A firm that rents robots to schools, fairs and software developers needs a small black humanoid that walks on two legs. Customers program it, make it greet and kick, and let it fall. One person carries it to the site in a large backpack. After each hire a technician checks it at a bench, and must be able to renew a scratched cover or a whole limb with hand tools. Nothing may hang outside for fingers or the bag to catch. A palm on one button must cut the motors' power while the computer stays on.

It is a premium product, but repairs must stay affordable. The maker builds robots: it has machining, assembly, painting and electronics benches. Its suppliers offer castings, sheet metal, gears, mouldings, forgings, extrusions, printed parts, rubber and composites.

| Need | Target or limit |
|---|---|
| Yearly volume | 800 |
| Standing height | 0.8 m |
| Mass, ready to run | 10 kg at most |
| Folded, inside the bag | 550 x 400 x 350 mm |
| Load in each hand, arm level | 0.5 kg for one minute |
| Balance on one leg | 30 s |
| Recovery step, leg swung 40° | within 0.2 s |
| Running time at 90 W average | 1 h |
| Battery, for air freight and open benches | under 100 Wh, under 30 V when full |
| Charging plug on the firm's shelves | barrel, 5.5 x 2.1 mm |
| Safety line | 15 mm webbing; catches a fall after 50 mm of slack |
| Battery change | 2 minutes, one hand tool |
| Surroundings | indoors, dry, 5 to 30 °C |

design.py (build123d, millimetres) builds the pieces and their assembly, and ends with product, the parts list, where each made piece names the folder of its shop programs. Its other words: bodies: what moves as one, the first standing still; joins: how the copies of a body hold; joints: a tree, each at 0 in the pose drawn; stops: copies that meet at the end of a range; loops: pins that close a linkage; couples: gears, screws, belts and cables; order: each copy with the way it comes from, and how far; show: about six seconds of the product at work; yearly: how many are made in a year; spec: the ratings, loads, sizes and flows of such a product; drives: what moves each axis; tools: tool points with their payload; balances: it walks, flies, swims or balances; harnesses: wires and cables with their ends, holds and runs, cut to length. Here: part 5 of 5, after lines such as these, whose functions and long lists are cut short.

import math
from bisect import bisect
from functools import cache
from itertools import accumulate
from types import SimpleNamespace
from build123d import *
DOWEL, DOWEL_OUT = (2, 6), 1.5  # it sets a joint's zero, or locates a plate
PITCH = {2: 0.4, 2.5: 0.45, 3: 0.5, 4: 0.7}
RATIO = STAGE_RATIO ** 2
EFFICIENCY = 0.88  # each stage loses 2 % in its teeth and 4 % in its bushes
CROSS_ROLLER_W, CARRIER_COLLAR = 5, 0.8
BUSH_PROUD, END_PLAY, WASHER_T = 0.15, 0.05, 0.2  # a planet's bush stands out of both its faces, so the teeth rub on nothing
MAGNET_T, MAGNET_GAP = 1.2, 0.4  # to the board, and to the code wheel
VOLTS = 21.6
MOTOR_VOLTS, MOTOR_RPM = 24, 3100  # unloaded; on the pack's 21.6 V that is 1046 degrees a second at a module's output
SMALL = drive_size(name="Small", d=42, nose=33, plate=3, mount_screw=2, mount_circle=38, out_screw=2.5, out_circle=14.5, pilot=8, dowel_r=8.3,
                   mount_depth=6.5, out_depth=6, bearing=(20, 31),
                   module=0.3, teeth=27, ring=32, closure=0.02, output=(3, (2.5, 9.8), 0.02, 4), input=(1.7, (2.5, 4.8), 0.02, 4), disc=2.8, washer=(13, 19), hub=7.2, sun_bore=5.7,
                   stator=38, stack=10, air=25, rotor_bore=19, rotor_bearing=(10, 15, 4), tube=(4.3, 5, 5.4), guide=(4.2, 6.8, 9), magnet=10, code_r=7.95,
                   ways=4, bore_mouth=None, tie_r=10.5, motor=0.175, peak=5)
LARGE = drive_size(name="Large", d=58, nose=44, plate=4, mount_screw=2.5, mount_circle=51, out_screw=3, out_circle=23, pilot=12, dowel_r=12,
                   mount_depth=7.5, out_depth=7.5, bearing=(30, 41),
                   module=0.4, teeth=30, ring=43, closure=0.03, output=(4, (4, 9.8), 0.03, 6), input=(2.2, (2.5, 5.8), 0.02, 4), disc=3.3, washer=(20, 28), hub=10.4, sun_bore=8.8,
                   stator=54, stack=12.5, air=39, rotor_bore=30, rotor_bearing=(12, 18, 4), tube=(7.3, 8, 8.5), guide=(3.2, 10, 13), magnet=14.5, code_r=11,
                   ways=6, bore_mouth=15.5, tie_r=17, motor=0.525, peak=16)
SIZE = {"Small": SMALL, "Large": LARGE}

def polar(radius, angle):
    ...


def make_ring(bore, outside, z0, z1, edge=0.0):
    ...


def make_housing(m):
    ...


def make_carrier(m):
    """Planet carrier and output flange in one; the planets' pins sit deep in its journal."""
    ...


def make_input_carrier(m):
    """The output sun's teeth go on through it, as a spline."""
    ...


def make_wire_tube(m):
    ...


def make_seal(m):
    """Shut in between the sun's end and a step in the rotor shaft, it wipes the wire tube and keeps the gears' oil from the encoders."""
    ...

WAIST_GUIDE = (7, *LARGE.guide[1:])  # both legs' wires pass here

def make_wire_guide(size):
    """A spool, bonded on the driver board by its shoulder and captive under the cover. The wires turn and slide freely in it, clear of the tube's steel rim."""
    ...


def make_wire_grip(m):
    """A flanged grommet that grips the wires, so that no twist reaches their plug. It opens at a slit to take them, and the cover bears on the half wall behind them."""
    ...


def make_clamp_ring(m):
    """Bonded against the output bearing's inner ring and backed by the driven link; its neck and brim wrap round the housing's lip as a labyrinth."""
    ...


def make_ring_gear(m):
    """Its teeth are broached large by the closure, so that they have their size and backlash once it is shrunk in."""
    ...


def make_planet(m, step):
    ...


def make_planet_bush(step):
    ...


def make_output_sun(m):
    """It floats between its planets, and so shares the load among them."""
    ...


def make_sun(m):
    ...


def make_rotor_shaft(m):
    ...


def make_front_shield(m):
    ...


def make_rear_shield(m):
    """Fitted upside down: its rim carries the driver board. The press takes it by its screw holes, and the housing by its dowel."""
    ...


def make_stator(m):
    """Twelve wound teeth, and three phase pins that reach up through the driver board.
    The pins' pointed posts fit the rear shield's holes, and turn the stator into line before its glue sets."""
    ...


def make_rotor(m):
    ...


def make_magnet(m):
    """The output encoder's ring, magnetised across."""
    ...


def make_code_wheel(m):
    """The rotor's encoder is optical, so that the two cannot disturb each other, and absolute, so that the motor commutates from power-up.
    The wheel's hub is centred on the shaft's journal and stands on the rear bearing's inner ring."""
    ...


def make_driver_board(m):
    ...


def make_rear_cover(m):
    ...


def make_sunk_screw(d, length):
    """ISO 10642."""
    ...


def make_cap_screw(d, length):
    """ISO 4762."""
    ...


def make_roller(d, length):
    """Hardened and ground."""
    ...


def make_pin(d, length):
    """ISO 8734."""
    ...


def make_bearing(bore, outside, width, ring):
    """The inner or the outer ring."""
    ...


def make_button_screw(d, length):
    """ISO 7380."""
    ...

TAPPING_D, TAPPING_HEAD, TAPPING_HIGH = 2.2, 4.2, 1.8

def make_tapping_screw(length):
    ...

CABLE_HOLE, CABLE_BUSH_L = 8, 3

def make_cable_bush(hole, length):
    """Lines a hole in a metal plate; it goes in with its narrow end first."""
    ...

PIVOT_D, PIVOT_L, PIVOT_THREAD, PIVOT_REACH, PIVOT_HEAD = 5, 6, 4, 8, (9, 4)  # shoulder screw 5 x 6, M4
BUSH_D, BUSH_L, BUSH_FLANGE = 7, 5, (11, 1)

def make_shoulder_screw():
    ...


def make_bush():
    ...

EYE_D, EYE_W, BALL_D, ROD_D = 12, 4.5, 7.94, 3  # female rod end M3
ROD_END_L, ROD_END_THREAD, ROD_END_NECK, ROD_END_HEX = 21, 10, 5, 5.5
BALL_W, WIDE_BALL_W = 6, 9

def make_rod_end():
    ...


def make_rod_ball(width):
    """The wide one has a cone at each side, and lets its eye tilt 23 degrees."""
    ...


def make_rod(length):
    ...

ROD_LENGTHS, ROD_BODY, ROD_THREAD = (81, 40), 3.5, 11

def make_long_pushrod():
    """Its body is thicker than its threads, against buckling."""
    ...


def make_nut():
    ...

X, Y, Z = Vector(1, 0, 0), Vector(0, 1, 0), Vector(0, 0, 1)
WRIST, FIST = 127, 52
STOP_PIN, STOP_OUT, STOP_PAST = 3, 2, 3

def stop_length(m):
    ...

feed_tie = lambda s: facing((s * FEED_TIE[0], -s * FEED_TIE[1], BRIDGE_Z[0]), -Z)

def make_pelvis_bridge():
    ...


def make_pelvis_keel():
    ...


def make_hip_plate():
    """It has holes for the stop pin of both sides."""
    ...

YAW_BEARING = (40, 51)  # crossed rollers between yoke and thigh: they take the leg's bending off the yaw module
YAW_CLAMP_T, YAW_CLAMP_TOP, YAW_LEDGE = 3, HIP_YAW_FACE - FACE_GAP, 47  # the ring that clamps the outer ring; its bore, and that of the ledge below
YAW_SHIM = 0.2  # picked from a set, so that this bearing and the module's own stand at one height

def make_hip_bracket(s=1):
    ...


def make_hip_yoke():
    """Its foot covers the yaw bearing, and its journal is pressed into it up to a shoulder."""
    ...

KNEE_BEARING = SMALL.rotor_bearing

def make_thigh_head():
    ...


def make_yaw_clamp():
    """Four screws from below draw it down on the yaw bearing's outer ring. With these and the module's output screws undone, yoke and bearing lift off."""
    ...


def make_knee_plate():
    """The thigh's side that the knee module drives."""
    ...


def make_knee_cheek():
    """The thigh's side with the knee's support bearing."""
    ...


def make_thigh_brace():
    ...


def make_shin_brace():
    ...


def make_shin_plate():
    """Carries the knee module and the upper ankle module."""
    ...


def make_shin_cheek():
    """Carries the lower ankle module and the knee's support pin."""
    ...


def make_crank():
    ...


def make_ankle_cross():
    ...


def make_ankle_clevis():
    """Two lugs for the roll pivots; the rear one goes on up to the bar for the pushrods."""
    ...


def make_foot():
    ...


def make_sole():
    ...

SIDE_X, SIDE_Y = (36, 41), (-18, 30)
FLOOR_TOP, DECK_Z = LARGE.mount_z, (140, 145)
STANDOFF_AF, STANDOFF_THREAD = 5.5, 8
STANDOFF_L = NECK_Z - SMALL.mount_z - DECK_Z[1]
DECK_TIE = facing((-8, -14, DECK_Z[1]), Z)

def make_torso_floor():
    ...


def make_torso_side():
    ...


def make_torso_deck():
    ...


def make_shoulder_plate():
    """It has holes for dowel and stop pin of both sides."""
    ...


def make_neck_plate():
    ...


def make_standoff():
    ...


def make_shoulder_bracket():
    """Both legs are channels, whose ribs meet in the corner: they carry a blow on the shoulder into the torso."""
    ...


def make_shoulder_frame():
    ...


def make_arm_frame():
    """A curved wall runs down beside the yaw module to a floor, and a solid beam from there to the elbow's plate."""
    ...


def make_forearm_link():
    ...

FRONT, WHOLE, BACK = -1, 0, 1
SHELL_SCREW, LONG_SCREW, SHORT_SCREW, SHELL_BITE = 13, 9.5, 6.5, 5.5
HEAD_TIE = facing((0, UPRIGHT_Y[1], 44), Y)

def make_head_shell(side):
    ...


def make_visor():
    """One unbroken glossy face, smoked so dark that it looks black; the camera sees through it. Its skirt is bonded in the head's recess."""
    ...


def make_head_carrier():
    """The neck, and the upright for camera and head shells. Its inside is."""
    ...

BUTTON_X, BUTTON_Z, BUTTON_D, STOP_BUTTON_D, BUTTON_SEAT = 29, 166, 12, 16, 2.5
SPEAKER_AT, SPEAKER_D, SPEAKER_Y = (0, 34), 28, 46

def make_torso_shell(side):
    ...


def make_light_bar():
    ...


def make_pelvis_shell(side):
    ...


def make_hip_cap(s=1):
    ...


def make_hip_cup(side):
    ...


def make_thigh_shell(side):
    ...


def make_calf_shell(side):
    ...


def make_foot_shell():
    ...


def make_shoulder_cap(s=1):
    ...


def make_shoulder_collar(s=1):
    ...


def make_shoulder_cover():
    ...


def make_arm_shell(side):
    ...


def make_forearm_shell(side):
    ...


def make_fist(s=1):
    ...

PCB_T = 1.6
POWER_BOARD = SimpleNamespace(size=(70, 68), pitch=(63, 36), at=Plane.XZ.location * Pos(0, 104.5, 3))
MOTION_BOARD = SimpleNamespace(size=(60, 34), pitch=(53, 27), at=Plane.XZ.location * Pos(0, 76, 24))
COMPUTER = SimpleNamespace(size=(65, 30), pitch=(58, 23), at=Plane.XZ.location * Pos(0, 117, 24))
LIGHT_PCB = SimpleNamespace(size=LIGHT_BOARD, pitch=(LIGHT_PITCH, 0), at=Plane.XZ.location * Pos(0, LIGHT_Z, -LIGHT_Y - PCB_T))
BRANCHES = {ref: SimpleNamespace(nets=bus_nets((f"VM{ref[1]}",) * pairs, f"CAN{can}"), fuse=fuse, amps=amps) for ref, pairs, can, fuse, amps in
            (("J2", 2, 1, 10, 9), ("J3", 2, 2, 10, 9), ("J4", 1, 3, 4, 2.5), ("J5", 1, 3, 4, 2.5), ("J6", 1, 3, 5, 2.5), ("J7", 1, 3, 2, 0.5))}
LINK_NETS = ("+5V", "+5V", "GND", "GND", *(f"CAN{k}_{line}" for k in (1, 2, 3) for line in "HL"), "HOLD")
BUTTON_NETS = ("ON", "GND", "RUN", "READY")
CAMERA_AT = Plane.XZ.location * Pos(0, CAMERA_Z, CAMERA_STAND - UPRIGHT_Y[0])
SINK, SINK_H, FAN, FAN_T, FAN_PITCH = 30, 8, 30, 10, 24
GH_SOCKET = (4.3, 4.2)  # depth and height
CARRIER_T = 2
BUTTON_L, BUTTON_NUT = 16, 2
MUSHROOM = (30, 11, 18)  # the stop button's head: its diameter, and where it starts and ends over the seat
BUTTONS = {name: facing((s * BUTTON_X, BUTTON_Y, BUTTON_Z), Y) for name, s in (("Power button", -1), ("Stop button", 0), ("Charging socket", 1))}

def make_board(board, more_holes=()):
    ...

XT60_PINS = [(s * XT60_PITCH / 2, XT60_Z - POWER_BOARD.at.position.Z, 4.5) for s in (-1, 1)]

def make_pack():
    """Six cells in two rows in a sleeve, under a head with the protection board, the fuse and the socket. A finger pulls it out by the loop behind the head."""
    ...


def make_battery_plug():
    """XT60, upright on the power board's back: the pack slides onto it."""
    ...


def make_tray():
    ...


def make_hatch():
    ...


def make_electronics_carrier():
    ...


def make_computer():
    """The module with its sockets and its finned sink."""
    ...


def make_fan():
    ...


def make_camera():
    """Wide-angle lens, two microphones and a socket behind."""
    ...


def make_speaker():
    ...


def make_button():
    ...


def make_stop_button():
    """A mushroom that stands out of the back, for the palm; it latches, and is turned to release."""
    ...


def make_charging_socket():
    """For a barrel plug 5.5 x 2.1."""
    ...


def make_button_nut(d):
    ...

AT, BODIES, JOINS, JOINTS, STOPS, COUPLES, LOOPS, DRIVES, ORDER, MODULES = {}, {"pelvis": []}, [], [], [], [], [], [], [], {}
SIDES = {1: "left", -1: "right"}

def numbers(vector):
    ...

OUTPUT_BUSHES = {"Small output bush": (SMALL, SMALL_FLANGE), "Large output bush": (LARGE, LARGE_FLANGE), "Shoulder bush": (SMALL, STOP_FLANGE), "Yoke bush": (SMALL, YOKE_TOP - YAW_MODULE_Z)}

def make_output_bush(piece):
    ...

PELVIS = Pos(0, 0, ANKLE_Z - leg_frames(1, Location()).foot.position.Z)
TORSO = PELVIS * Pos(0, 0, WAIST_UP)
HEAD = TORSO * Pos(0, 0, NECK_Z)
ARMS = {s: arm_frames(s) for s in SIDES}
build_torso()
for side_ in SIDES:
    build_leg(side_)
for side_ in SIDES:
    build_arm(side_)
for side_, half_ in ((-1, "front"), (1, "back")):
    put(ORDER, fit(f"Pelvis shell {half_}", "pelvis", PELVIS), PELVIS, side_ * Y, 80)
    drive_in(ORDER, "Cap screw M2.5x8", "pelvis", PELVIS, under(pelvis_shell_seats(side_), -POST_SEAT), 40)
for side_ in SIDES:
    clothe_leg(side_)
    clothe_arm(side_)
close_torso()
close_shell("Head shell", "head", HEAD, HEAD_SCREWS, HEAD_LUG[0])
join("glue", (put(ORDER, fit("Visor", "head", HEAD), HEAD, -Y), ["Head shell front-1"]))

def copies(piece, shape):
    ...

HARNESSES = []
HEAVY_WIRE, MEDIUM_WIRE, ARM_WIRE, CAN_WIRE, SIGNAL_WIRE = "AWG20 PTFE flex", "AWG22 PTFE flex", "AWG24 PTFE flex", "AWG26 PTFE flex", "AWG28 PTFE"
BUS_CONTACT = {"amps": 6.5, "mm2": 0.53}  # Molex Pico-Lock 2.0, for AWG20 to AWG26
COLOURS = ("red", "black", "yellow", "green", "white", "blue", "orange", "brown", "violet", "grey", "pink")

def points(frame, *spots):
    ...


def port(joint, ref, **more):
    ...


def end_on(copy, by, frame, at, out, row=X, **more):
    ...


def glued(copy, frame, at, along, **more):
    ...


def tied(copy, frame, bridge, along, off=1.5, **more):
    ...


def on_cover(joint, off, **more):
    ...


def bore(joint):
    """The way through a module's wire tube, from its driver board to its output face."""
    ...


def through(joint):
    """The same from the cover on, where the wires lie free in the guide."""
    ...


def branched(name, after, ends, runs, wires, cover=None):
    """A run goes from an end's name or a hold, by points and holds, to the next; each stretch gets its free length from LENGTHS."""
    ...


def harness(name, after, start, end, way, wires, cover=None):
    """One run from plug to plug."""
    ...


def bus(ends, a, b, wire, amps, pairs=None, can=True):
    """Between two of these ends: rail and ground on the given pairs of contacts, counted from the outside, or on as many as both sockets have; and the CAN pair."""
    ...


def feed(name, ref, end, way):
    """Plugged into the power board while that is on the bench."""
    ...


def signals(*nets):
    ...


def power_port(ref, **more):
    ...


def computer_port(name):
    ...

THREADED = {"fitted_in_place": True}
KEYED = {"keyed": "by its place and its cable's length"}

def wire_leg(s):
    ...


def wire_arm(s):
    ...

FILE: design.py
def wire_torso():
    motion = lambda ref: {"board": "Motion board-1", "ref": ref, **KEYED}
    five_volts = [("+5V", 0.9), ("+5V", 0.9), ("GND", 0.9), ("GND", 0.9)]
    # Both legs' wires hang slack through the waist, tied on its cover and on the pelvis bridge. They are tied last, so each plug has a long lead to be worked by.
    legs, last = {1: "J2", -1: "J3"}, {"after": "@right hip plate"}
    above, fork = on_cover("waist", 2.7, **last), {"at": points(TORSO, (0, 0, -9))[0], "along": numbers(-Z)}
    ends, runs, wires = {}, [[above, *points(TORSO, (0, -7, 49.5)), *through("waist"), fork]], []
    for s, ref in legs.items():
        side, pitch = SIDES[s], f"{SIDES[s]} hip pitch"
        ends |= {side: power_port(ref, **BUS_CONTACT, **last, **THREADED), f"{side} hip": port(pitch, "J1", after=f"@{pitch}")}
        on_hip = lambda angle, radius, x: (s * x, *polar(radius, 90 + s * angle))
        runs += [[side, *points(TORSO, (s * 11, -9, 58), (s * 15, -19, 52), (s * 13, -30, 50), (s * 4, -29, 49)), above],
                 [fork, *points(PELVIS, on_hip(25, 30, 0.5)), tied("Pelvis bridge-1", PELVIS, feed_tie(s), -s * Y, 2.4, **last),
                  *points(PELVIS, on_hip(65, 38, 10), on_hip(95, 37, 7), on_hip(113, 37.5, 4.5)), f"{side} hip"]]
        wires += bus(ends, side, f"{side} hip", HEAVY_WIRE, BRANCHES[ref].amps)
    branched("leg feed", "@left hip pitch", ends, runs, wires)
    feed("waist feed", "J6", port("waist", "J1"), points(TORSO, (27, -7, 61), (29, -16, 53), (31, -21, 46), (29, -17.5, 42)))
    feed("neck feed", "J7", port("neck", "J1"),
         [*points(TORSO, (42, -6, 112)), glued("Torso side-1", TORSO, (SIDE_X[1] + 1.5, -10, 130), Z, after="@tray"), *points(TORSO, (44, -21, 142), (22, -29, 152), (3, -27, 170))])
    harness("link", "Motion board-1", power_port("J8"), motion("J1"), points(TORSO, (-26, -8, 59), (-24, -20, 54), (-17, -27, 52)),
            signals(*five_volts, *((net, 0.05) for net in LINK_NETS[4:])), "twisted")
    harness("host", "Computer-1", motion("J2"), computer_port("host"), points(TORSO, (-40, -29, 80), (-36, -32, 90), (-24, -31, 92)), signals(*five_volts, ("TX", 0.01), ("RX", 0.01)))
    harness("light", "Fan-1", motion("J3"), {"board": "Light board-1", "ref": "J1"},
            [*points(TORSO, (39, -27, 82)), glued("Electronics carrier-1", TORSO, (37, SIDE_Y[0] - CARRIER_T - 1, 104), Z), *points(TORSO, (45, -36, 120), (25, -42, 142), (3, -44, 144))], signals(("+5V", 0.05), ("LIGHT", 0.05)))
    harness("fan", "Fan-1", computer_port("fan"), end_on("Fan-1", "lead", TORSO * COMPUTER.at, (FAN / 2, 7, PCB_T + SINK_H + 3), X, Y),
            points(TORSO, (22, -30, 142), (28, -36, 136), (24, -37, 125)), signals(("+5V", 0.12), ("GND", 0.12)))
    harness("speaker", "Fan-1", computer_port("speaker"), end_on("Speaker-1", "solder", TORSO, (6.75, SPEAKER_Y - 4.1, SPEAKER_AT[1]), X, Z),
            [*points(TORSO, (26, -32, 93), (45, -22, 80)), glued("Torso side-1", TORSO, (SIDE_X[1] + 1, 5, 61.5), Y), *points(TORSO, (47, 22, 45), (42, 33, 28), (20, 39, 32))], signals(("SPK+", 0.4), ("SPK-", 0.4)))
    harness("camera", "Fan-1", computer_port("camera"), end_on("Camera-1", "JST GH 4", HEAD * CAMERA_AT, (0, 0, -GH_SOCKET[1]), -Z, **THREADED),
            [*points(TORSO, (-19, -26, 143)), tied("Torso deck-1", TORSO, DECK_TIE, Y), *points(TORSO, (-3, -2, 153)), *bore("neck"), *points(HEAD, (0, 0, 22)),
             tied("Head carrier-1", HEAD, HEAD_TIE, Z), *points(HEAD, (0, -4, 60), (0, -7, 70))], signals(("+5V", 0.2), ("GND", 0.2), ("D+", 0.01), ("D-", 0.01)), "twisted")
    tails = {name: end_on(f"{name}-1", "solder", TORSO * at, (0, 0, -BUTTON_L), -Z, pitch=4) for name, at in BUTTONS.items()}
    deck = {s: glued("Torso deck-1", TORSO, (s * 47, 18, DECK_Z[1] + 1.3), Y) for s in SIDES}
    to_tail = lambda s: points(TORSO, (s * 45, 30, 152), (s * 37, 25, 153), (s * BUTTON_X, 25, 162))
    branched("buttons", "Fan-1", {"a": power_port("J9"), "power": tails["Power button"], "stop": tails["Stop button"]},
             [["a", *points(TORSO, (-45, -5, 108), (-49, 5, 130), (-48, 8, 144)), deck[-1]], [deck[-1], *to_tail(-1), "power"], [deck[-1], *points(TORSO, (-38, 35, 152), (-12, 26, 151), (0, 25, 161)), "stop"]],
             [[net, f"a.{k}", tail, f"{SIGNAL_WIRE} {colour}", 0.002] for k, (net, tail, colour) in enumerate(zip(BUTTON_NETS, ("power.1", "power.2", "stop.1", "stop.2"), COLOURS), 1)])
    harness("charger", "Fan-1", power_port("J10", **BUS_CONTACT), tails["Charging socket"], [*points(TORSO, (45, -4, 99), (49, 5, 125), (48, 8, 144)), deck[1], *to_tail(1)],
            [[net, f"a.{k}", f"b.{k}", f"{MEDIUM_WIRE} {colour}", 2] for k, (net, colour) in enumerate(zip(("CHARGE", "GND"), COLOURS), 1)])


for side_ in SIDES:
    wire_leg(side_)
    wire_arm(side_)
wire_torso()


if __name__ == "__main__":
    assembly = Compound(children=[
        *copies("Small housing", make_housing(SMALL)),  # Small housing
        *copies("Small carrier", make_carrier(SMALL)),  # Small carrier
        *copies("Small clamp ring", make_clamp_ring(SMALL)),  # Small clamp ring
        *copies("Small wire tube", make_wire_tube(SMALL)),  # Small wire tube
        *copies("Small ring gear", make_ring_gear(SMALL)),  # Small ring gear
        *copies("Small output planet", make_planet(SMALL, SMALL.output)),  # Small output planet
        *copies("Small output planet bush", make_planet_bush(SMALL.output)),  # Small output planet bush
        *copies("Small planet pin", make_roller(*SMALL.output.pin)),  # Small planet pin
        *copies("Small output sun", make_output_sun(SMALL)),  # Small output sun
        *copies("Small input carrier", make_input_carrier(SMALL)),  # Small input carrier
        *copies("Small input planet", make_planet(SMALL, SMALL.input)),  # Small input planet
        *copies("Small input planet bush", make_planet_bush(SMALL.input)),  # Small input planet bush
        *copies("Small input planet pin", make_roller(*SMALL.input.pin)),  # Small input planet pin
        *copies("Small thrust washer", make_ring(*SMALL.washer, 0, WASHER_T)),  # Small thrust washer
        *copies("Small sun", make_sun(SMALL)),  # Small sun
        *copies("Small rotor shaft", make_rotor_shaft(SMALL)),  # Small rotor shaft
        *copies("Small seal", make_seal(SMALL)),  # Small seal
        *copies("Small front shield", make_front_shield(SMALL)),  # Small front shield
        *copies("Small rear shield", make_rear_shield(SMALL)),  # Small rear shield
        *copies("Small stator", make_stator(SMALL)),  # Small stator
        *copies("Small rotor", make_rotor(SMALL)),  # Small rotor
        *copies("Small output bearing inner ring", make_bearing(*SMALL.bearing, CROSS_ROLLER_W, "inner")),  # Small output bearing inner ring
        *copies("Small output bearing outer ring", make_bearing(*SMALL.bearing, CROSS_ROLLER_W, "outer")),  # Small output bearing outer ring
        *copies("Small rotor bearing inner ring", make_bearing(*SMALL.rotor_bearing, "inner")),  # Small rotor bearing inner ring
        *copies("Small rotor bearing outer ring", make_bearing(*SMALL.rotor_bearing, "outer")),  # Small rotor bearing outer ring
        *copies("Small code wheel", make_code_wheel(SMALL)),  # Small code wheel
        *copies("Small output magnet", make_magnet(SMALL)),  # Small output magnet
        *copies("Small wire guide", make_wire_guide(SMALL.guide)),  # Small wire guide
        *copies("Small stop pin", make_pin(STOP_PIN, stop_length(SMALL))),  # Small stop pin
        *copies("Small driver board", make_driver_board(SMALL)),  # Small driver board
        *copies("Small rear cover", make_rear_cover(SMALL)),  # Small rear cover
        *copies("Large housing", make_housing(LARGE)),  # Large housing
        *copies("Large carrier", make_carrier(LARGE)),  # Large carrier
        *copies("Large clamp ring", make_clamp_ring(LARGE)),  # Large clamp ring
        *copies("Large wire tube", make_wire_tube(LARGE)),  # Large wire tube
        *copies("Large ring gear", make_ring_gear(LARGE)),  # Large ring gear
        *copies("Large output planet", make_planet(LARGE, LARGE.output)),  # Large output planet
        *copies("Large output planet bush", make_planet_bush(LARGE.output)),  # Large output planet bush
        *copies("Large planet pin", make_roller(*LARGE.output.pin)),  # Large planet pin
        *copies("Large output sun", make_output_sun(LARGE)),  # Large output sun
        *copies("Large input carrier", make_input_carrier(LARGE)),  # Large input carrier
        *copies("Large input planet", make_planet(LARGE, LARGE.input)),  # Large input planet
        *copies("Large input planet bush", make_planet_bush(LARGE.input)),  # Large input planet bush
        *copies("Large input planet pin", make_roller(*LARGE.input.pin)),  # Large input planet pin
        *copies("Large thrust washer", make_ring(*LARGE.washer, 0, WASHER_T)),  # Large thrust washer
        *copies("Large sun", make_sun(LARGE)),  # Large sun
        *copies("Large rotor shaft", make_rotor_shaft(LARGE)),  # Large rotor shaft
        *copies("Large seal", make_seal(LARGE)),  # Large seal
        *copies("Large front shield", make_front_shield(LARGE)),  # Large front shield
        *copies("Large rear shield", make_rear_shield(LARGE)),  # Large rear shield
        *copies("Large stator", make_stator(LARGE)),  # Large stator
        *copies("Large rotor", make_rotor(LARGE)),  # Large rotor
        *copies("Large output bearing inner ring", make_bearing(*LARGE.bearing, CROSS_ROLLER_W, "inner")),  # Large output bearing inner ring
        *copies("Large output bearing outer ring", make_bearing(*LARGE.bearing, CROSS_ROLLER_W, "outer")),  # Large output bearing outer ring
        *copies("Large rotor bearing inner ring", make_bearing(*LARGE.rotor_bearing, "inner")),  # Large rotor bearing inner ring
        *copies("Large rotor bearing outer ring", make_bearing(*LARGE.rotor_bearing, "outer")),  # Large rotor bearing outer ring
        *copies("Large code wheel", make_code_wheel(LARGE)),  # Large code wheel
        *copies("Large output magnet", make_magnet(LARGE)),  # Large output magnet
        *copies("Large wire guide", make_wire_grip(LARGE)),  # Large wire guide
        *copies("Waist wire guide", make_wire_guide(WAIST_GUIDE)),  # Waist wire guide
        *copies("Large stop pin", make_pin(STOP_PIN, stop_length(LARGE))),  # Large stop pin
        *copies("Large driver board", make_driver_board(LARGE)),  # Large driver board
        *copies("Knee driver board", make_driver_board(LARGE)),  # Knee driver board
        *copies("Large rear cover", make_rear_cover(LARGE)),  # Large rear cover
        *copies("Pelvis bridge", make_pelvis_bridge()),  # Pelvis bridge
        *copies("Pelvis keel", make_pelvis_keel()),  # Pelvis keel
        *copies("Hip plate", make_hip_plate()),  # Hip plate
        *copies("Hip yoke", make_hip_yoke()),  # Hip yoke
        *copies("Thigh head", make_thigh_head()),  # Thigh head
        *copies("Hip yaw clamp", make_yaw_clamp()),  # Hip yaw clamp
        *copies("Hip yaw shim", make_ring(YAW_LEDGE, YAW_BEARING[1], 0, YAW_SHIM)),  # Hip yaw shim
        *copies("Knee plate", make_knee_plate()),  # Knee plate
        *copies("Knee cheek", make_knee_cheek()),  # Knee cheek
        *copies("Shin plate", make_shin_plate()),  # Shin plate
        *copies("Shin cheek", make_shin_cheek()),  # Shin cheek
        *copies("Crank", make_crank()),  # Crank
        *copies("Ankle cross", make_ankle_cross()),  # Ankle cross
        *copies("Ankle clevis", make_ankle_clevis()),  # Ankle clevis
        *copies("Foot", make_foot()),  # Foot
        *copies("Foot shell", make_foot_shell()),  # Foot shell
        *copies("Sole", make_sole()),  # Sole
        *copies("Torso floor", make_torso_floor()),  # Torso floor
        *copies("Torso side", make_torso_side()),  # Torso side
        *copies("Torso deck", make_torso_deck()),  # Torso deck
        *copies("Shoulder plate", make_shoulder_plate()),  # Shoulder plate
        *copies("Neck plate", make_neck_plate()),  # Neck plate
        *copies("Shoulder bracket", make_shoulder_bracket()),  # Shoulder bracket
        *copies("Shoulder frame", make_shoulder_frame()),  # Shoulder frame
        *copies("Arm frame", make_arm_frame()),  # Arm frame
        *copies("Forearm link", make_forearm_link()),  # Forearm link
        *copies("Head carrier", make_head_carrier()),  # Head carrier
        *copies("Visor", make_visor()),  # Visor
        *copies("Light bar", make_light_bar()),  # Light bar
        *copies("Hatch", make_hatch()),  # Hatch
        *copies("Left shoulder cap", make_shoulder_cap(1)),  # Left shoulder cap
        *copies("Right shoulder cap", make_shoulder_cap(-1)),  # Right shoulder cap
        *copies("Electronics carrier", make_electronics_carrier()),  # Electronics carrier
        *copies("Battery plug", make_battery_plug()),  # Battery plug
        *copies("Computer", make_computer()),  # Computer
        *copies("Fan", make_fan()),  # Fan
        *copies("Camera", make_camera()),  # Camera
        *copies("Speaker", make_speaker()),  # Speaker
        *copies("Button nut", make_button_nut(BUTTON_D)),  # Button nut
        *copies("Stop button nut", make_button_nut(STOP_BUTTON_D)),  # Stop button nut
        *copies("Left hip bracket", make_hip_bracket(1)),  # Left hip bracket
        *copies("Left hip cap", make_hip_cap(1)),  # Left hip cap
        *copies("Left fist", make_fist(1)),  # Left fist
        *copies("Right hip bracket", make_hip_bracket(-1)),  # Right hip bracket
        *copies("Right hip cap", make_hip_cap(-1)),  # Right hip cap
        *copies("Right fist", make_fist(-1)),  # Right fist
        *copies("Head shell front", make_head_shell(FRONT)),  # Head shell front
        *copies("Head shell back", make_head_shell(BACK)),  # Head shell back
        *copies("Torso shell front", make_torso_shell(FRONT)),  # Torso shell front
        *copies("Torso shell back", make_torso_shell(BACK)),  # Torso shell back
        *copies("Pelvis shell front", make_pelvis_shell(FRONT)),  # Pelvis shell front
        *copies("Pelvis shell back", make_pelvis_shell(BACK)),  # Pelvis shell back
        *copies("Hip cup front", make_hip_cup(FRONT)),  # Hip cup front
        *copies("Hip cup back", make_hip_cup(BACK)),  # Hip cup back
        *copies("Thigh shell front", make_thigh_shell(FRONT)),  # Thigh shell front
        *copies("Thigh shell back", make_thigh_shell(BACK)),  # Thigh shell back
        *copies("Calf shell front", make_calf_shell(FRONT)),  # Calf shell front
        *copies("Calf shell back", make_calf_shell(BACK)),  # Calf shell back
        *copies("Arm shell front", make_arm_shell(FRONT)),  # Arm shell front
        *copies("Arm shell back", make_arm_shell(BACK)),  # Arm shell back
        *copies("Forearm shell front", make_forearm_shell(FRONT)),  # Forearm shell front
        *copies("Forearm shell back", make_forearm_shell(BACK)),  # Forearm shell back
        *copies("Left shoulder collar", make_shoulder_collar(1)),  # Left shoulder collar
        *copies("Right shoulder collar", make_shoulder_collar(-1)),  # Right shoulder collar
        *copies("Shoulder back cover", make_shoulder_cover()),  # Shoulder back cover
        *copies("Thigh brace", make_thigh_brace()),  # Thigh brace
        *copies("Shin brace", make_shin_brace()),  # Shin brace
        *copies("Battery tray", make_tray()),  # Battery tray
        *copies("Battery", make_pack()),  # Battery
        *copies("Power board", make_board(POWER_BOARD, XT60_PINS)),  # Power board
        *copies("Motion board", make_board(MOTION_BOARD)),  # Motion board
        *copies("Light board", make_board(LIGHT_PCB)),  # Light board
        *copies("Stop button", make_stop_button()),  # Stop button
        *copies("Power button", make_button()),  # Power button
        *copies("Charging socket", make_charging_socket()),  # Charging socket
        *copies("Hip yaw bearing inner ring", make_bearing(*YAW_BEARING, CROSS_ROLLER_W, "inner")),  # Hip yaw bearing inner ring

        *copies("Hip yaw bearing outer ring", make_bearing(*YAW_BEARING, CROSS_ROLLER_W, "outer")),  # Hip yaw bearing outer ring
        *copies("Neck standoff", make_standoff()),  # Neck standoff
        *copies("Knee bearing inner ring", make_bearing(*KNEE_BEARING, "inner")),  # Knee bearing inner ring
        *copies("Knee bearing outer ring", make_bearing(*KNEE_BEARING, "outer")),  # Knee bearing outer ring
        *copies("Cable bush", make_cable_bush(CABLE_HOLE, CABLE_BUSH_L)),  # Cable bush
        *copies("Small output bush", make_output_bush("Small output bush")),  # Small output bush
        *copies("Large output bush", make_output_bush("Large output bush")),  # Large output bush
        *copies("Shoulder bush", make_output_bush("Shoulder bush")),  # Shoulder bush
        *copies("Yoke bush", make_output_bush("Yoke bush")),  # Yoke bush
        *copies("Dowel", make_pin(*DOWEL)),  # Dowel
        *copies("Pivot bush", make_bush()),  # Pivot bush
        *copies("Pivot screw", make_shoulder_screw()),  # Pivot screw
        *copies("Long pushrod", make_long_pushrod()),  # Long pushrod
        *copies("Short pushrod", make_rod(ROD_LENGTHS[1])),  # Short pushrod
        *copies("Lock nut", make_nut()),  # Lock nut
        *copies("Rod end", make_rod_end()),  # Rod end
        *copies("Rod end ball", make_rod_ball(BALL_W)),  # Rod end ball
        *copies("Heel rod end", make_rod_end()),  # Heel rod end
        *copies("Heel rod end ball", make_rod_ball(WIDE_BALL_W)),  # Heel rod end ball
        *copies("Crank screw", make_button_screw(3, 10)),  # Crank screw
        *copies("Heel screw", make_button_screw(3, 16)),  # Heel screw
        *copies("Cover screw", make_cap_screw(2, 6)),  # Cover screw
        *copies("Shell screw", make_tapping_screw(SHELL_SCREW)),  # Shell screw
        *copies("Board screw", make_tapping_screw(SHORT_SCREW)),  # Board screw
        *copies("Long board screw", make_tapping_screw(LONG_SCREW)),  # Long board screw
        *copies("Screw M2x8", make_sunk_screw(2, 8)),  # Screw M2x8
        *copies("Screw M2.5x8", make_sunk_screw(2.5, 8)),  # Screw M2.5x8
        *copies("Screw M2.5x10", make_sunk_screw(2.5, 10)),  # Screw M2.5x10
        *copies("Screw M2.5x20", make_sunk_screw(2.5, 20)),  # Screw M2.5x20
        *copies("Screw M3x8", make_sunk_screw(3, 8)),  # Screw M3x8
        *copies("Screw M3x10", make_sunk_screw(3, 10)),  # Screw M3x10
        *copies("Cap screw M2x5", make_cap_screw(2, 5)),  # Cap screw M2x5
        *copies("Cap screw M2.5x8", make_cap_screw(2.5, 8)),  # Cap screw M2.5x8
        *copies("Cap screw M2.5x14", make_cap_screw(2.5, 14)),  # Cap screw M2.5x14
        *copies("Cap screw M2.5x20", make_cap_screw(2.5, 20)),  # Cap screw M2.5x20
        *copies("Cap screw M3x10", make_cap_screw(3, 10)),  # Cap screw M3x10
    ])


def folder(name):
    return name.lower().replace(" ", "_")


def made(material, finish, *names):
    return {name: {"folder": folder(name), "material": material, "finish": finish} for name in names}


def both(*parts):
    return [f"{size} {part}" for size in SIZE for part in parts]


def halves(*shells):
    return [f"{shell} {side}" for shell in shells for side in ("front", "back")]


def handed(*parts):
    return [f"{side.title()} {part}" for part in parts for side in SIDES.values()]


def bought(what, material, finish, grams, *threads):
    return {"bought": what, "material": material, "finish": finish, "grams": grams, **({"threads": list(threads)} if threads else {})}


def thread(d, z0, z1, male=False, x=0, y=0, pitch=None):
    return {"male": male, "d": d, "pitch": pitch or PITCH[d], "from": [x, y, z0], "to": [x, y, z1]}


def bearing_rings(name, what, grams):
    return {f"{name} {ring} ring": bought(what, "bearing steel 100Cr6", "steel", g) for ring, g in zip(("inner", "outer"), grams)}


def tapping(length):
    return bought(f"pan head screw for plastics {TAPPING_D} x {length}", "steel", "blackened steel", round(0.1 + length * 0.026, 2), thread(TAPPING_D, 0, -length, True, pitch=-0.98))


def steel_grams(outside, length, bore=0.0):
    return round(math.pi / 4 * (outside ** 2 - bore ** 2) * length * 0.00785, 2)


def dowel_pin(d, length):
    return bought(f"hardened dowel pin {d} m6 x {length}", "bearing steel 100Cr6", "steel", steel_grams(d, length))


def needle_roller(d, length):
    return bought(f"needle roller {d} x {length}, grade G2, 0 to -0.002", "bearing steel 100Cr6", "steel", steel_grams(d, length))


def module_parts(m, stator, rotor, output_rings, rotor_rings):
    motor = f"frameless brushless torque motor {m.stator} x {m.stack}, {MOTOR_VOLTS} V, {MOTOR_RPM} rpm unloaded, {m.motor} N m, {m.peak / RATIO / EFFICIENCY:.2f} N m peak, class H winding, magnets for 150 C"
    return {f"{m.name} stator": bought(motor, "electrical steel M270-35A", "copper", stator),
            f"{m.name} rotor": bought(motor, "steel", "nickel", rotor),
            f"{m.name} planet pin": needle_roller(*m.output.pin),
            f"{m.name} input planet pin": needle_roller(*m.input.pin),
            f"{m.name} stop pin": dowel_pin(STOP_PIN, stop_length(m)),
            f"{m.name} thrust washer": bought("hardened shim ring DIN 988 {} x {} x {}".format(*m.washer, WASHER_T), "spring steel", "steel", steel_grams(m.washer[1], WASHER_T, m.washer[0])),
            f"{m.name} code wheel": bought(f"reflective absolute code wheel on a hub, bore {m.rotor_bearing[0]}, optical radius {m.code_r}", "stainless steel 304", "chrome",
                                           round(make_code_wheel(m).volume * 0.0079, 2)),
            f"{m.name} output magnet": bought(f"encoder ring magnet N42SH, {m.spigot} x {m.magnet} x {MAGNET_T}", "steel", "nickel", steel_grams(m.magnet, MAGNET_T, m.spigot)),
            **bearing_rings(f"{m.name} output bearing", "crossed roller bearing {} x {} x {}".format(*m.bearing, CROSS_ROLLER_W), output_rings),
            **bearing_rings(f"{m.name} rotor bearing", "sealed ball bearing {} x {} x {}".format(*m.rotor_bearing), rotor_rings)}


ROD_END, HEEL_ROD_END = "rod end M3 female", "rod end M3 female, with cone spacers"
PIECES = {
    **made("aluminium 7075-T6", "black anodised", *both("housing"), "Pelvis bridge", "Pelvis keel", "Hip plate", "Left hip bracket", "Right hip bracket", "Hip yoke", "Thigh head", "Hip yaw clamp", "Knee plate",
           "Knee cheek", "Thigh brace", "Shin plate", "Shin cheek", "Shin brace", "Crank", "Ankle cross", "Ankle clevis", "Shoulder bracket", "Shoulder frame", "Arm frame", "Forearm link",
           "Torso floor", "Shoulder plate", "Neck plate"),
    **made("aluminium 6061-T6", "black anodised", "Foot", "Torso side", "Torso deck"),
    **made("aluminium 7075-T6", "aluminium", *both("carrier", "clamp ring", "rotor shaft", "front shield", "rear shield")),
    **made("case-hardening steel 16MnCr5", "steel", *both("sun", "output sun", "output planet", "input planet")),
    **made("alloy steel 42CrMo4", "steel", *both("ring gear", "input carrier")),
    **made("phosphor bronze", "bronze", *both("output planet bush", "input planet bush")),
    **made("stainless steel 304", "stainless steel", *both("wire tube"), "Long pushrod"),
    **made("PC-ABS", "black plastic", *both("rear cover")),
    **made("FR4", "green", *both("driver board"), "Knee driver board", "Power board", "Motion board", "Light board"),
    **made("PC-ABS", "#2b2e32 paint", *halves("Torso shell", "Head shell"), "Hatch"),
    **made("PC-ABS", "#17181a paint", *halves("Pelvis shell", "Hip cup", "Thigh shell", "Calf shell", "Arm shell", "Forearm shell"), *handed("hip cap", "shoulder cap", "shoulder collar"),
           "Shoulder back cover", "Foot shell"),
    **made("PC-ABS", "black plastic", "Small wire guide", "Waist wire guide", "Battery tray", "Electronics carrier"),
    **made("PA6", "black plastic", "Cable bush", *OUTPUT_BUSHES),
    **made("PA12", "#2b2e32 paint", "Head carrier"),
    **made("PA12", "#17181a paint", *handed("fist")),
    **made("PC", "#060608 plastic", "Visor"),
    **made("PC", "#bfe4ff plastic", "Light bar"),
    **made("rubber NBR", "black rubber", "Sole", "Large wire guide"),
    **made("felt", "grey felt", *both("seal")),
    **module_parts(SMALL, 54, 13, (7, 8), (0.85, 1.05)),
    **module_parts(LARGE, 110, 42, (10, 11.5), (1.4, 1.7)),
    "Dowel": dowel_pin(*DOWEL),
    **bearing_rings("Knee bearing", "sealed ball bearing {} x {} x {}".format(*KNEE_BEARING), (0.85, 1.05)),
    **bearing_rings("Hip yaw bearing", "crossed roller bearing {} x {} x {}".format(*YAW_BEARING, CROSS_ROLLER_W), (13, 15)),
    "Hip yaw shim": bought(f"shim ring {YAW_LEDGE} x {YAW_BEARING[1]}, from a set of 0.1 to 0.3", "spring steel", "steel", steel_grams(YAW_BEARING[1], YAW_SHIM, YAW_LEDGE)),
    "Pivot bush": bought(f"flanged plain bush {PIVOT_D} x {BUSH_D} x {BUSH_L}, flange {BUSH_FLANGE[0]}, plastic", "acetal", "dark grey plastic", 0.2),
    "Pivot screw": bought(f"shoulder screw {PIVOT_D} x {PIVOT_L} M{PIVOT_THREAD}, 12.9, with locking patch", "steel", "zinc steel", 3.5, thread(PIVOT_THREAD, -2, -PIVOT_REACH, True)),
    **{name: bought(what, "steel", "zinc steel", 5, thread(ROD_D, -ROD_END_L, ROD_END_THREAD - ROD_END_L)) for name, what in (("Rod end", ROD_END), ("Heel rod end", HEEL_ROD_END))},
    "Rod end ball": bought(ROD_END, "steel", "chrome", 1.5),
    "Heel rod end ball": bought(HEEL_ROD_END, "steel", "chrome", 1.7),
    "Short pushrod": {"bought": f"ROD M{ROD_D}x{ROD_LENGTHS[1]}"},
    "Lock nut": {"bought": f"ISO4032 M{ROD_D}"},
    "Neck standoff": bought(f"hexagon standoff M3 x {STANDOFF_L:g}", "aluminium 6061-T6", "aluminium", 4, thread(3, 0, STANDOFF_THREAD), thread(3, STANDOFF_L, STANDOFF_L - STANDOFF_THREAD)),
    "Battery": bought("lithium-ion pack 6S1P 21700, 21.6 V 4.5 Ah 45 A, with balancing protection board, thermistor, fuse and pull loop", "lithium-ion cells", "dark blue plastic", 470),
    "Battery plug": bought("XT60 board plug, upright", "PA6", "yellow plastic", 3.5),
    "Computer": bought("single-board computer 5 V 6 W with radio and heat sink", "aluminium 6061-T6", "black anodised", 24,
                       *(thread(2.5, PCB_T + SINK_H, PCB_T + SINK_H - 5, x=s * FAN_PITCH / 2, y=s * FAN_PITCH / 2) for s in (-1, 1))),
    "Fan": bought(f"fan {FAN} x {FAN_T}, 5 V 0.6 W", "PBT-GF30", "black plastic", 7),
    "Camera": bought("USB camera module with two microphones, 5 V 1 W", "FR4", "black plastic", 7),
    "Speaker": bought(f"loudspeaker {SPEAKER_D}, 8 ohm 2 W", "steel", "black plastic", 6),
    "Power button": bought(f"latching push button M{BUTTON_D}, 24 V 1 A, normally open", "aluminium 6061-T6", "black plastic", 6, thread(BUTTON_D, 0, -10, True, pitch=0.75)),
    "Stop button": bought(f"emergency stop button M{STOP_BUTTON_D}, mushroom {MUSHROOM[0]}, latching, turn to release, 24 V 1 A, normally closed", "PA6", "#b3261e plastic", 13,
                          thread(STOP_BUTTON_D, 0, -10, True, pitch=1)),
    "Stop button nut": bought(f"panel nut M{STOP_BUTTON_D} x 1", "brass C360", "nickel", 1.4, thread(STOP_BUTTON_D, 0, BUTTON_NUT, pitch=1)),
    "Charging socket": bought(f"panel socket M{BUTTON_D} for a barrel plug 5.5 x 2.1, 30 V 5 A", "brass C360", "nickel", 6, thread(BUTTON_D, 0, -10, True, pitch=0.75)),
    "Button nut": bought(f"panel nut M{BUTTON_D} x 0.75", "brass C360", "nickel", 1, thread(BUTTON_D, 0, BUTTON_NUT, pitch=0.75)),
    "Crank screw": {"bought": "ISO7380 M3x10"},
    "Heel screw": {"bought": "ISO7380 M3x16"},
    "Cover screw": {"bought": "ISO4762 M2x6"},
    "Shell screw": tapping(SHELL_SCREW),
    "Long board screw": tapping(LONG_SCREW),
    "Board screw": tapping(SHORT_SCREW),
    **{name: {"bought": name.replace("Screw", "ISO10642")} for name in AT if name.startswith("Screw M")},
    **{name: {"bought": name.replace("Cap screw", "ISO4762")} for name in AT if name.startswith("Cap screw M")},
}

PIECES["Long pushrod"]["threads"] = [thread(ROD_D, end, end + way * (ROD_THREAD - 1), True) for end, way in ((0, -1), (-ROD_LENGTHS[0], 1))]

STANDING = dict.fromkeys((drive["joint"] for drive in DRIVES), 0)
GREETING = {"neck": -35, "waist": -20, "right shoulder pitch": -50, "right shoulder roll": 55, "right arm yaw": -45, "right elbow": -70}
STRIDE = {"neck": 38, "waist": 15, "left hip pitch": -55, "left hip roll": 10, "left hip yaw": 15, "left knee": 70, "left ankle pitch": 12, "left ankle roll": -6,
          "left shoulder pitch": 25, "left shoulder roll": 15, "right shoulder pitch": -50, "right shoulder roll": 20, "right arm yaw": -15, "right elbow": -60}
SIDE_KICK = {"right hip pitch": -25, "right hip roll": 40, "right hip yaw": -25, "right knee": 35, "right ankle pitch": -12, "right ankle roll": 8,
             "left shoulder pitch": -20, "left shoulder roll": 60, "left arm yaw": 40, "left elbow": -55, "right shoulder pitch": -30, "right shoulder roll": 55, "right elbow": -45}
SHOW = [{"light": True, "seconds": 0.3}, *({"move": {**STANDING, **pose}, "seconds": 1.45} for pose in (GREETING, STRIDE, SIDE_KICK, STANDING))]

product = {
    "name": "Backpack-size humanoid robot",
    "yearly": 800,
    "pieces": PIECES,
    "bodies": BODIES,
    "joins": JOINS,
    "joints": JOINTS,
    "stops": STOPS,
    "couples": COUPLES,
    "loops": LOOPS,
    "drives": DRIVES,
    "tools": [{"on": f"{SIDES[s].title()} fist-1", "at": numbers((ARMS[s].hand * Pos(0, 0, -FIST / 2)).position), "payload_kg": 0.5} for s in SIDES],
    "balances": True,
    "order": ORDER,
    "harnesses": HARNESSES,
    "show": SHOW,
    "spec": {"grams": 9000, "size": [None, None, 800], "volts": VOLTS, "watts": 90, "run_hours": 1},
}
